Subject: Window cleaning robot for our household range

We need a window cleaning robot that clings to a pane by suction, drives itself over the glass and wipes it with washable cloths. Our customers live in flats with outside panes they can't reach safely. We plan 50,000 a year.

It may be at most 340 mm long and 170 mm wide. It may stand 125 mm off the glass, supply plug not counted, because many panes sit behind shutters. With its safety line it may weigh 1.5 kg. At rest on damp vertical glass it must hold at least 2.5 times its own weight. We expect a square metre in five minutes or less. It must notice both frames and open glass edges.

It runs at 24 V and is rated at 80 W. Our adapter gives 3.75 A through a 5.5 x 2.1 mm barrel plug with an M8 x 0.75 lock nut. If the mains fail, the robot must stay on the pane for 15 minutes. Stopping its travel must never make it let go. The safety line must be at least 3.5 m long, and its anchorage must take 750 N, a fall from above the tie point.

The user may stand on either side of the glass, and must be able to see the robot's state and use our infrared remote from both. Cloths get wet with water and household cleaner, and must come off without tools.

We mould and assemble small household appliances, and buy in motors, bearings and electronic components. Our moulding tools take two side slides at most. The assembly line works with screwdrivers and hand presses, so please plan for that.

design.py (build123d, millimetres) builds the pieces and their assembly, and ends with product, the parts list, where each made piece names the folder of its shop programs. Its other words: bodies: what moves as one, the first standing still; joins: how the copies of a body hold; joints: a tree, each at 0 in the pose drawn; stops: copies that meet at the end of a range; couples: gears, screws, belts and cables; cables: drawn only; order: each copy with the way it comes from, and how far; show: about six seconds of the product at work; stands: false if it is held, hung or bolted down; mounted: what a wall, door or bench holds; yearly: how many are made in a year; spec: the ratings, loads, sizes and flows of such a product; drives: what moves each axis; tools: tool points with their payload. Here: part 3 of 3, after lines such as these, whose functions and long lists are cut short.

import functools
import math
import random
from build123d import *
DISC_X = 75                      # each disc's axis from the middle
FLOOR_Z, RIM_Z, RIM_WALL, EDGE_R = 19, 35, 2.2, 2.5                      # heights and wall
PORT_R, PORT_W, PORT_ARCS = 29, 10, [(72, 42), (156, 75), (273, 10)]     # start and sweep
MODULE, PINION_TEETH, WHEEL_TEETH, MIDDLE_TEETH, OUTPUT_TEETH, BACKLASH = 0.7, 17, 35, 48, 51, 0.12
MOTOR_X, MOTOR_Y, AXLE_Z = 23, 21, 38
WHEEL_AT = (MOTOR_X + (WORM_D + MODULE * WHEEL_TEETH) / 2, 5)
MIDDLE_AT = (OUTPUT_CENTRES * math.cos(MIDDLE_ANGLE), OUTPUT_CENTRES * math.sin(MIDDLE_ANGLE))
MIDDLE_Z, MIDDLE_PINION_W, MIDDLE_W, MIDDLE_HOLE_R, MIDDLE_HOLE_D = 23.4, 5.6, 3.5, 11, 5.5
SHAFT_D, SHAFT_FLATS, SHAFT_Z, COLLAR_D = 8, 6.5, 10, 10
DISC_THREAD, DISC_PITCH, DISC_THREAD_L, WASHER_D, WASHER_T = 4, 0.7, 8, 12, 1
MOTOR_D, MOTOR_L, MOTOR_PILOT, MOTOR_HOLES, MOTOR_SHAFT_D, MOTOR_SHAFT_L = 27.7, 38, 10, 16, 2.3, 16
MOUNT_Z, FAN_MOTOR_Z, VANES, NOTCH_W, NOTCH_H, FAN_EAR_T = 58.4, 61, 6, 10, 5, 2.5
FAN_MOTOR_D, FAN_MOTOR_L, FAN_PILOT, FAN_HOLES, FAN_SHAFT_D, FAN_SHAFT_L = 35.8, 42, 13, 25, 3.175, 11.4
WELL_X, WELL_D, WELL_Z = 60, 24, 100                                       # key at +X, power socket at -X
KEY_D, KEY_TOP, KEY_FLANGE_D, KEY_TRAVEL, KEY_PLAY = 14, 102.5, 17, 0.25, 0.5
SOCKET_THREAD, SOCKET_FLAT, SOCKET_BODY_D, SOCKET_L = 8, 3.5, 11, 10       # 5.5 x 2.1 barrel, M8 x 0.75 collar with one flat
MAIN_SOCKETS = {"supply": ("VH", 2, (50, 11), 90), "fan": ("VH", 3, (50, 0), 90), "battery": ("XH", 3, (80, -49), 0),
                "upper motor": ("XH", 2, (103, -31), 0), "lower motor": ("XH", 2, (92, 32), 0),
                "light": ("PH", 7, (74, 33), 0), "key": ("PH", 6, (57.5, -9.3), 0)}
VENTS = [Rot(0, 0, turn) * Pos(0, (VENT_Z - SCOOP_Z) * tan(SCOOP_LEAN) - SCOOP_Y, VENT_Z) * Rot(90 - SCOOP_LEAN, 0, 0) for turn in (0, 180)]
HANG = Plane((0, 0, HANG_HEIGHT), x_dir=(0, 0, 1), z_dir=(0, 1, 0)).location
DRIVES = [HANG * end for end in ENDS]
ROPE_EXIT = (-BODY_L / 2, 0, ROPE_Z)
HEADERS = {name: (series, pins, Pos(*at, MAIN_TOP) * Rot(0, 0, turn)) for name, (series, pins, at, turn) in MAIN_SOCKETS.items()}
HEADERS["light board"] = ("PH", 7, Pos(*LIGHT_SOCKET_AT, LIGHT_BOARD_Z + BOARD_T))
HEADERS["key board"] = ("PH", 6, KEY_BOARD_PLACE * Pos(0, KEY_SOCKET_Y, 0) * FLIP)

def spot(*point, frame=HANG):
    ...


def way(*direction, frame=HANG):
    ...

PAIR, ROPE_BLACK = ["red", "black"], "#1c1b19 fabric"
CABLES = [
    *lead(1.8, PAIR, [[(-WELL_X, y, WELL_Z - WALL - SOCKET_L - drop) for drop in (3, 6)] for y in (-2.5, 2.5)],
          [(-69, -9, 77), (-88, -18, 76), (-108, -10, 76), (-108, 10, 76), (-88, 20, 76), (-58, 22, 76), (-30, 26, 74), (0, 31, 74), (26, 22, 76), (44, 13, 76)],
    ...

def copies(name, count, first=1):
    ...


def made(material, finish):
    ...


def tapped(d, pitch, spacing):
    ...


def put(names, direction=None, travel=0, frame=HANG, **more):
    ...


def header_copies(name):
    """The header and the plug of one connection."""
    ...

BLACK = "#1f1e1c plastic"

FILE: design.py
MADE = {
    "Chassis": made("ABS", BLACK), "Window": made("PC", "#2e2b2b plastic"), "Light bar": made("PC", "#ffffff plastic"),
    "Disc seal": made("rubber NBR", "black rubber"), "Pad": made("fabric", "#b9aea9 fabric"), "Pad ring": made("ABS", BLACK), "Disc": made("ABS", BLACK),
    "Disc hub": made("sintered stainless steel", "stainless steel"),
    "Gear case": made("PA6-GF30", "dark grey plastic"), "Gear lid": made("PA6-GF30", "dark grey plastic"),
    "Output shaft": {**made("stainless steel 303", "stainless steel"),
                     "threads": [{"male": False, "d": DISC_THREAD, "pitch": DISC_PITCH, "from": [0, 0, SHAFT_Z], "to": [0, 0, SHAFT_Z + DISC_THREAD_L]}]},
    "Output gear": made("sintered steel", "steel"), "Middle gear": made("sintered steel", "steel"), "Wheel pinion": made("sintered steel", "steel"),
    "Worm wheel": made("acetal (POM)", "white plastic"), "Worm": made("brass C360", "brass"),
    "Motor ring": made("foam", "dark grey foam"), "Chamber gasket": made("foam", "dark grey foam"), "Battery tape": made("foam", "white foam"),
    "Chamber lid": made("ABS", BLACK), "Fan housing": made("ABS", BLACK),
    "Impeller": {**made("PA6-GF30", "light grey plastic"), "set": True}, "Shroud": made("PA6-GF30", "light grey plastic"),
    "Main board": made("FR4", "green"), "Light board": made("FR4", "green"), "Key board": made("FR4", "green"),
    "Cover": made("ABS", "#f4f4f2 plastic"), "Cover window": made("PC", "#2e2b2b plastic"),
    "Grille": made("ABS", BLACK), "Key": made("silicone", "grey silicone"),
}
DRIVE_MOTOR = {"bought": "brushed DC motor RS-385, 24 V 9 W, 7000 rpm, 12 mN m, 0.6 mm end play, leads soldered on, suppressed by a varistor ring, chokes and capacitors",
               "material": "steel", "finish": "zinc steel"}
FAN_MOTOR = {"bought": "brushed DC fan motor RS-528, 24 V 55 W, 21000 rpm, 20 mN m, knurled shaft, leads soldered on, suppressed by a varistor ring, chokes and capacitors",
             "material": "steel", "finish": "zinc steel"}
SWITCH = {"bought": "tactile switch 6 x 6 x 9.5, 12 V 50 mA", "material": "PA6", "finish": "black plastic"}
ROPE = {"bought": "braided polyester rope 3.5 mm x 4.25 m, 200 kgf", "material": "fabric", "finish": ROPE_BLACK}
HOOK = {"bought": "snap hook DIN 5299 C, 50 long, sprung gate", "material": "steel", "finish": "chrome"}
STAINLESS = made("stainless steel 304", "stainless steel")
BOUGHT = {
    "Drive motor": {**DRIVE_MOTOR, "grams": 62, "threads": tapped(2.5, 0.45, MOTOR_HOLES)}, "Drive motor shaft": {**DRIVE_MOTOR, "grams": 2},
    "Fan motor": {**FAN_MOTOR, "grams": 135, "threads": tapped(3, 0.5, FAN_HOLES)}, "Fan motor shaft": {**FAN_MOTOR, "grams": 4},
    "Low bearing outer": {"bought": "BEARING 688"}, "Low bearing inner": {"bought": "BEARING 688"},
    "High bearing outer": {"bought": "BEARING 686"}, "High bearing inner": {"bought": "BEARING 686"},
    "Worm bearing outer": {"bought": "BEARING 683"}, "Worm bearing inner": {"bought": "BEARING 683"}, "Worm clip": {"bought": "DIN6799 1.9"},
    "Hem elastic": {"bought": "elastic cord 2 mm, a loop of 280 stretched to 360", "material": "rubber", "finish": "#b9aea9 fabric"},
    "Gear bush": {"bought": "oil-filled sintered bronze bush ISO 2795 3 x 6 x 10", "material": "sintered bronze", "finish": "bronze"},
    "Gear pin": {"bought": "ISO2338 3x24"}, "Gear clip": {"bought": "DIN6799 5"},
    "Disc washer": {"bought": "washer DIN 9021 4.3 x 12", **STAINLESS}, "Disc screw": {"bought": "ISO7045 M4x8", **STAINLESS},
    "Motor screw": {"bought": "ISO7045 M2.5x5"}, "Fan motor screw": {"bought": "ISO10642 M3x6"},
    "Case screw": {"bought": "TAPPING 2.9x13"},
    **{f"{name} screw": {"bought": "TAPPING 2.9x9.5"} for name in ("Lid", "Fan", "Cover")},
    **{f"{name} board screw": {"bought": "TAPPING 2.2x6.5"} for name in ("Main", "Light", "Key")},
    "Battery": {"bought": "lithium polymer battery 4S 14.8 V 650 mAh 10C with protection and balancing board and thermistor",
                "material": "PVC", "finish": "#1558d0 plastic", "grams": 72},
    "Pressure sensor": {"bought": "gauge pressure sensor XGZP6859D, -10 kPa, 3.3 V", "material": "PA6", "finish": "black plastic", "grams": 1},
    "Pressure tube": {"bought": "silicone tube 2.5 x 5", "material": "silicone", "finish": "white silicone"},
    "Key switch": {**SWITCH, "grams": 0.3}, "Key switch stem": {**SWITCH, "grams": 0.1},
    "Power socket": {"bought": "DC socket 5.5 x 2.1 with collar for the plug's lock nut, 24 V 5 A, leads soldered on", "material": "brass", "finish": "nickel", "grams": 6,
                     "threads": [{"male": True, "d": SOCKET_THREAD, "pitch": 0.75, "from": [0, 0, SOCKET_L], "to": [0, 0, 0]}]},
    "Socket nut": {"bought": "ISO4035 M8x0.75"},
    **{f"{series}{pins} {part}": {"bought": f"JST {series} {part}, {pins} pins, {amps} A", "material": "PA6", "finish": "#f0ead8 plastic"}
       for series, pins, amps in (("VH", 2, 10), ("VH", 3, 10), ("XH", 2, 3), ("XH", 3, 3), ("PH", 6, 2), ("PH", 7, 2)) for part in ("header", "plug")},
    "Rope end": {**ROPE, "grams": 0.8}, "Rope fall": {**ROPE, "grams": 0.4}, "Rope hank": {**ROPE, "grams": 36}, "Rope eye": {**ROPE, "grams": 0.3},
    "Snap hook": {**HOOK, "grams": 9}, "Snap hook gate": {**HOOK, "grams": 3},
}
SIDES = list(enumerate(("lower", "upper"), 1))
BODIES = {}
for k, side in SIDES:
    BODIES[f"{side} disc"] = [f"{name}-{k}" for name in ("Pad", "Hem elastic", "Pad ring", "Disc", "Disc hub", "Disc washer", "Disc screw", "Output shaft",
                                                         "Output gear", "Gear clip", "Low bearing inner", "High bearing inner")]
    BODIES[f"{side} middle gear"] = [f"Middle gear-{k}", f"Gear bush-{2 * k - 1}"]
    BODIES[f"{side} worm wheel"] = [f"Wheel pinion-{k}", f"Worm wheel-{k}", f"Gear bush-{2 * k}"]
    BODIES[f"{side} rotor"] = [f"{name}-{k}" for name in ("Worm", "Drive motor shaft", "Worm bearing inner", "Worm clip")]
BODIES["fan"] = ["Fan motor shaft-1", "Impeller-1", "Shroud-1"]
BODIES["key"] = ["Key-1", "Key switch stem-1"]
# end, fall, hank and eye are one rope, and the hook's sprung gate stays shut
BODIES["rope hank"] = ["Rope fall-1", "Rope hank-1", "Rope eye-1", "Snap hook-1", "Snap hook gate-1"]
BODIES["body"] = [
    *(f"{name}-1" for name in ("Chassis", "Window", "Light bar", "Chamber lid", "Fan housing", "Fan motor", "Battery tape", "Battery", "Main board",
                               "Pressure sensor", "Pressure tube", "Light board", "Key board", "Cover", "Cover window", "Key switch", "Power socket",
                               "Socket nut", "Rope end")),
    *(copy for name in ("Disc seal", "Gear case", "Gear lid", "Low bearing outer", "High bearing outer", "Drive motor", "Motor ring", "Chamber gasket",
                        "Worm bearing outer", "Fan motor screw", "Key board screw", "Grille") for copy in copies(name, 2)),
    *copies("Gear pin", 4), *copies("Motor screw", 4), *copies("Case screw", 6), *copies("Lid screw", 8), *copies("Fan screw", 4),
    *copies("Main board screw", 4), *copies("Light board screw", 3), *copies("Cover screw", 5),
    *(copy for name in HEADERS for copy in header_copies(name))]

# windows, light bar and disc seals are glued by self-adhesive film of 0.05, which isn't drawn
JOINS = [["Window-1", "Chassis-1", "glue"], ["Light bar-1", "Chassis-1", "glue"], ["Battery tape-1", "Chamber lid-1", "glue"], ["Battery-1", "Battery tape-1", "glue"],
         ["Impeller-1", "Fan motor shaft-1", "press"],
         ["Impeller-1", "Shroud-1", "stake"], ["Cover window-1", "Cover-1", "glue"], ["Key-1", "Key switch stem-1", "press"],
         ["Key switch-1", "Key board-1", "solder"], ["Pressure sensor-1", "Main board-1", "solder"], ["Snap hook-1", "Rope eye-1", "linked"],
         ["Pressure tube-1", "Chamber lid-1", "press"], ["Pressure tube-1", "Pressure sensor-1", "press"]]
for name in HEADERS:
    header, plug = header_copies(name)
    JOINS += [[header, "Main board-1" if name in MAIN_SOCKETS else f"{name.capitalize()}-1", "solder"], [plug, header, "press"]]

# Both pads press alike. One disc spins against the swing and four times as fast: its pad then slides easily, and its friction swings
# the body round the other pad, which stands still. The discs take turns; here the lower is always the one that stands
JOINTS = [{"name": "lower disc", "type": "hinge", "on": "lower disc", "moves": "body", "at": spot(-DISC_X, 0, FLOOR_Z), "axis": way(0, 0, -1)},
          {"name": "upper disc", "type": "hinge", "on": "body", "moves": "upper disc", "at": spot(DISC_X, 0, FLOOR_Z), "axis": way(0, 0, 1)},
          {"name": "fan", "type": "hinge", "on": "body", "moves": "fan", "at": spot(0, 0, FAN_MOTOR_Z), "axis": way(0, 0, 1)},
          {"name": "key", "type": "slide", "on": "body", "moves": "key", "at": spot(WELL_X, 0, KEY_TOP), "axis": way(0, 0, -1), "range": [0, KEY_TRAVEL],
           "holds_by": ["Key switch stem-1", "Key switch-1"]},
          # the rope bends any way and pays out to 4.25 m
          {"name": "rope", "type": "hinge", "on": "body", "moves": "rope hank", "at": spot(*ROPE_EXIT), "axis": way(0, 0, 1), "range": [-45, 45], "flexes": "Rope fall-1"}]
COUPLES, ORDER = [], []
for (k, side), drive in zip(SIDES, DRIVES):
    JOINS += [[f"{a}-{k}", f"{b}-{k}", how] for a, b, how in (
        ("Low bearing inner", "Output shaft", "press"), ("High bearing inner", "Output shaft", "press"), ("Gear clip", "Output shaft", "snap"),
        ("Worm", "Drive motor shaft", "press"), ("Worm wheel", "Wheel pinion", "press"), ("Motor ring", "Drive motor", "press"), ("Pad ring", "Disc", "snap"),
        ("Worm bearing inner", "Worm", "press"), ("Worm clip", "Worm", "snap"), ("Gear lid", "Gear case", "press"), ("Disc", "Disc hub", "overmould"),
        ("Hem elastic", "Pad", "sew"))]
    JOINS += [[bush, f"{gear}-{k}", "press"] for bush, gear in zip(copies("Gear bush", 2, 2 * k - 1), ("Middle gear", "Wheel pinion"))]
    # these screws are bought with a dry coat of locking glue, which can't run to the ABS under the fan motor's heads
    JOINS += [[f"Disc screw-{k}", f"Output shaft-{k}", "glue"], [f"Fan motor screw-{k}", "Fan motor-1", "glue"],
              *([screw, f"Drive motor-{k}", "glue"] for screw in copies("Motor screw", 2, 2 * k - 1))]
    JOINS += [[f"Disc seal-{k}", "Chassis-1", "glue"], [f"Chamber gasket-{k}", "Chamber lid-1", "glue"], [f"Grille-{k}", "Cover-1", "snap"],
              *([pin, f"Gear case-{k}", "press"] for pin in copies("Gear pin", 2, 2 * k - 1))]
    JOINTS += [{"name": f"{side} {name}", "type": "hinge", "on": "body", "moves": f"{side} {name}", "at": spot(*at, frame=drive), "axis": way(*axis, frame=drive)}
               for name, at, axis in (("middle gear", (*MIDDLE_AT, MIDDLE_Z), (0, 0, 1)), ("worm wheel", (*WHEEL_AT, AXLE_Z), (0, 0, 1)),
                                      ("rotor", (MOTOR_X, MOTOR_Y, AXLE_Z), (0, 1, 0)))]
    COUPLES += [{"follows": f"{side} middle gear", "drive": f"{side} disc", "ratio": -OUTPUT_TEETH / PINION_TEETH, "between": [f"Middle gear-{k}", f"Output gear-{k}"]},
                {"follows": f"{side} worm wheel", "drive": f"{side} middle gear", "ratio": -MIDDLE_TEETH / PINION_TEETH, "between": [f"Wheel pinion-{k}", f"Middle gear-{k}"]},
                {"follows": f"{side} rotor", "drive": f"{side} worm wheel", "ratio": WHEEL_TEETH, "between": [f"Worm-{k}", f"Worm wheel-{k}"]}]
    ORDER += [
        {"group": f"{side} shaft", "steps": [put(f"Output shaft-{k}"), put(f"Output gear-{k}", (0, 0, 1), 22), put(f"Gear clip-{k}", (-1, 0, 0), 26, drive),
                                             put([f"Low bearing outer-{k}", f"Low bearing inner-{k}"], (0, 0, -1), 16)]},
        {"group": f"{side} motor", "steps": [put([f"Drive motor-{k}", f"Drive motor shaft-{k}"]), put(f"Worm-{k}", (0, -1, 0), 16, drive),
                                             put([f"Worm bearing outer-{k}", f"Worm bearing inner-{k}"], (0, -1, 0), 8, drive),
                                             put(f"Worm clip-{k}", (-1, 0, 0), 18, drive),
                                             put(f"Motor ring-{k}", (0, 1, 0), 14, drive)]},
        {"group": f"{side} middle gear", "steps": [put(f"Middle gear-{k}"), put(f"Gear bush-{2 * k - 1}", (0, 0, 1), 12)]},
        {"group": f"{side} worm wheel", "steps": [put(f"Wheel pinion-{k}"), put(f"Gear bush-{2 * k}", (0, 0, 1), 12), put(f"Worm wheel-{k}", (0, 0, 1), 5)]},
        {"group": f"{side} drive", "steps": [
            put(f"Gear case-{k}"), put(copies("Gear pin", 2, 2 * k - 1), (0, 0, 1), 28),
            put(f"@{side} shaft", (0, 0, 1), 38), put(f"@{side} middle gear", (0, 0, 1), 24),
            put([f"High bearing outer-{k}", f"High bearing inner-{k}"], (0, 0, 1), 8),          # pressed on while the shaft's other end stands on an anvil
            put(f"@{side} motor", (0, 1, 0), 32, drive), put(copies("Motor screw", 2, 2 * k - 1), (0, -1, 0), 50, drive),
            put(f"@{side} worm wheel", (0, 0, 1), 24), put(f"Gear lid-{k}", (0, 0, 1), 22)]},
        {"group": f"{side} pad", "steps": [put(f"Pad ring-{k}"), put(f"Pad-{k}", in_place="opened"), put(f"Hem elastic-{k}", in_place="opened")]},
        {"group": f"{side} disc", "steps": [put(f"Disc hub-{k}"), put(f"Disc-{k}", (0, 0, -1), 10)]}]          # in the mould
ORDER += [
    {"group": "chamber lid", "steps": [put("Chamber lid-1"), put(copies("Chamber gasket", 2), (0, 0, -1), 5)]},
    # bought ready: the impeller staked and balanced, the boards with their parts on, the gears with sized bushes, and the pads sewn
    {"group": "impeller", "steps": [put("Impeller-1"), put("Shroud-1", (0, 0, -1), 6)]},
    {"group": "fan", "steps": [put("Fan housing-1"), put(["Fan motor-1", "Fan motor shaft-1"], (0, 0, 1), 32), put(copies("Fan motor screw", 2), (0, 0, -1), 20),
                               put("@impeller", (0, 0, -1), 14)]},
    {"group": "main board", "steps": [put("Main board-1"), put(["Pressure sensor-1", *(header_copies(name)[0] for name in MAIN_SOCKETS)], (0, 0, 1), 10)]},
    {"group": "light board", "steps": [put("Light board-1"), put(header_copies("light board")[0], (0, 0, 1), 10)]},
    {"group": "key board", "steps": [put("Key board-1"), put(["Key switch-1", "Key switch stem-1"], (0, 0, 1), 10), put(header_copies("key board")[0], (0, 0, -1), 10),
                                     put("Key-1", (0, 0, 1), 8)]},
    {"group": "cover", "steps": [put("Cover-1"), put("Cover window-1", (0, 0, 1), 14),
                                 *(put(f"Grille-{k}", (0, 0, 1), 30, HANG * vent) for k, vent in enumerate(VENTS, 1)),
                                 put("Power socket-1", (0, 0, -1), 76), put("Socket nut-1", (0, 0, 1), 14), put("@key board", (0, 0, -1), 70),
                                 put(copies("Key board screw", 2), (0, 0, -1), 64), put(header_copies("key board")[1], (0, 0, -1), 56)]},
    {"group": "rope hank", "steps": [put(["Snap hook-1", "Snap hook gate-1"]), put("Rope eye-1", in_place="tied"), put("Rope hank-1", in_place="wound"),
                                     put("Rope fall-1", in_place="threaded")]},
    put("Chassis-1"), put("Light bar-1", (0, 0, 1), 34), put(["Window-1", *copies("Disc seal", 2)], (0, 0, -1), 6),
    put("@light board", (0, 0, 1), 26), put(copies("Light board screw", 3), (0, 0, 1), 30), put(header_copies("light board")[1], (0, 0, 1), 22),
    put("@lower drive", (0, 0, 1), 42), put("@upper drive", (0, 0, 1), 42), put(copies("Case screw", 6), (0, 0, 1), 36),
    put("@chamber lid", (0, 0, 1), 22), put(copies("Lid screw", 8), (0, 0, 1), 28), put("@fan", (0, 0, 1), 14), put(copies("Fan screw", 4), (0, 0, 1), 70),
    put("@main board", (0, 0, 1), 30), put(copies("Main board screw", 4), (0, 0, 1), 30), put("Battery tape-1", (0, 0, 1), 12), put("Battery-1", (0, 0, 1), 12),
    put([header_copies(name)[1] for name in MAIN_SOCKETS], (0, 0, 1), 14), put("Pressure tube-1", (0, 0, 1), 18), put("Rope end-1", (0, 0, 1), 26),
    put("@cover", (0, 0, 1), 76), put(copies("Cover screw", 5), (0, 0, -1), 48),
    put("@lower disc", (0, 0, -1), 10), put("@upper disc", (0, 0, -1), 10), put(copies("Disc washer", 2), (0, 0, -1), 6),
    put(copies("Disc screw", 2), (0, 0, -1), 12),
    put("@lower pad", (0, 0, -1), 12), put("@upper pad", (0, 0, -1), 12), put("@rope hank", (-1, 0, 0), 10)]

SWING, SPIN, FAN_TURNS = 25, 4, 1800
product = {
    "name": "Twin-disc window cleaning robot",
    "yearly": 50000,
    "pieces": {**{name: {"folder": name.lower().replace(" ", "_"), **piece} for name, piece in MADE.items()}, **BOUGHT},
    "bodies": BODIES,
    "joins": JOINS,
    "joints": JOINTS,
    "couples": COUPLES,
    "stops": [{"joint": "key", "at": KEY_TRAVEL, "between": ["Key switch stem-1", "Key switch-1"]}],
    # discs: 12 mN m x 296 x 46% at 7000 rpm, the drivers' 0.88 A limit sets the peak; the worms hold without a brake
    # fan: it takes 14 mN m at 3 kPa; its peak is the 3.6 A that it may draw while it starts, with the discs still
    "drives": [*({"joint": f"{side} disc", "by": [f"Drive motor-{k}", f"Drive motor shaft-{k}"], "rated": 1.6, "peak": 2.5, "speed": 140, "brake": False}
                 for k, side in SIDES),
               {"joint": "fan", "by": ["Fan motor-1", "Fan motor shaft-1"], "rated": 0.02, "peak": 0.032, "speed": 126000, "brake": False}],
    "tools": [{"on": "Pad-2", "at": spot(DISC_X, 0, 0), "payload_kg": 0.03}],       # the water in a wet pad
    # Rails
    #   24 V 3.75 A   outside adapter, power socket, supply lead, J1, 5 A fuse; fan, both drives and logic take 3 A, and 3.72 A at their limits
    #   14.8 V 2.7 A  battery, battery lead, J2, 4 A fuse, switch Q5; charger U4 fills it to 16.8 V at 0.36 A while the robot rests
    #   21.4 V 1.6 A  step-up U9 from the battery, held off by D8 until the adapter fails. The drives stop, and the fan has 2.5 kPa in hand:
    #                 it keeps 2.2 kPa (50 N, enough for a friction of 0.25) for 20 minutes on a wet pane, 1.6 kPa for 30 on a dry one
    #   VM            the adapter or the step-up: fan and regulators; VDRIVE is VM behind the stop transistor Q2
    #   5 V, 3.3 V    U2 and U3, 60 mA: controller, gate driver, gyroscope, pressure sensor, lamps, infrared receivers, buzzer
    # Loads and inputs
    #   fan motor          1.7 A    transistor Q1 with gate driver U10 and its shunt (limit 1.9 A while the discs run), J5, fan lead
    #   lower drive motor  0.6 A    H-bridge U5 with its shunt (limit 0.88 A), J3, lead along the light's side
    #   upper drive motor  0.6 A    H-bridge U6 with its shunt (limit 0.88 A), J4, short lead
    #   lamps, receiver    glass side: J6, seven-wire lead to the light board; cover side: J7, six-wire lead to the key board
    #   key                J7, key lead; it pulls Q2's driver low and so cuts both drives, the controller keeps them off, and the fan holds
    #                      however long that press lasts; only a fresh long press at rest stops the fan
    #   pressure sensor    on the main board, silicone tube to the chamber; gyroscope on the main board
    "cables": CABLES,
    "order": ORDER,
    "show": [{"move": {"key": KEY_TRAVEL}, "seconds": 0.2}, {"move": {"key": 0}, "seconds": 0.2}, {"light": True, "seconds": 0.3},
             {"move": {"fan": FAN_TURNS}, "seconds": 0.6, "steady": True},
             *({"move": {"lower disc": angle, "rope": angle, "upper disc": SPIN * angle, "fan": FAN_TURNS * (step + 1)}, "seconds": seconds}
               for step, (angle, seconds) in enumerate(((SWING, 1.1), (-SWING, 2.2), (0, 1.1)), 1))],
    "stands": False,
    "mounted": ["Pad-1"],          # nothing is fixed: the vacuum presses each pad on the pane with 34 N
    "spec": {"grams": 1130, "volts": 24, "watts": 80,
             # the pane's push on a pad at 3 kPa, a stalled disc, and the rope's catch after a fall from above its tie point
             "loads": [{"on": "Pad ring-2", "newtons": 34, "way": way(0, 0, 1)}, {"joint": "upper disc", "newton_metres": 2.5},
                       {"on": "Rope end-1", "newtons": 750, "way": way(-1, 0, 0)}],
             "flows": [{"of": "air", "bar": 0.03, "in": spot(-DISC_X - PORT_R, 4, 9), "out": spot(0, 0, 1, frame=HANG * VENTS[0]), "bore": 2.5}]},
}
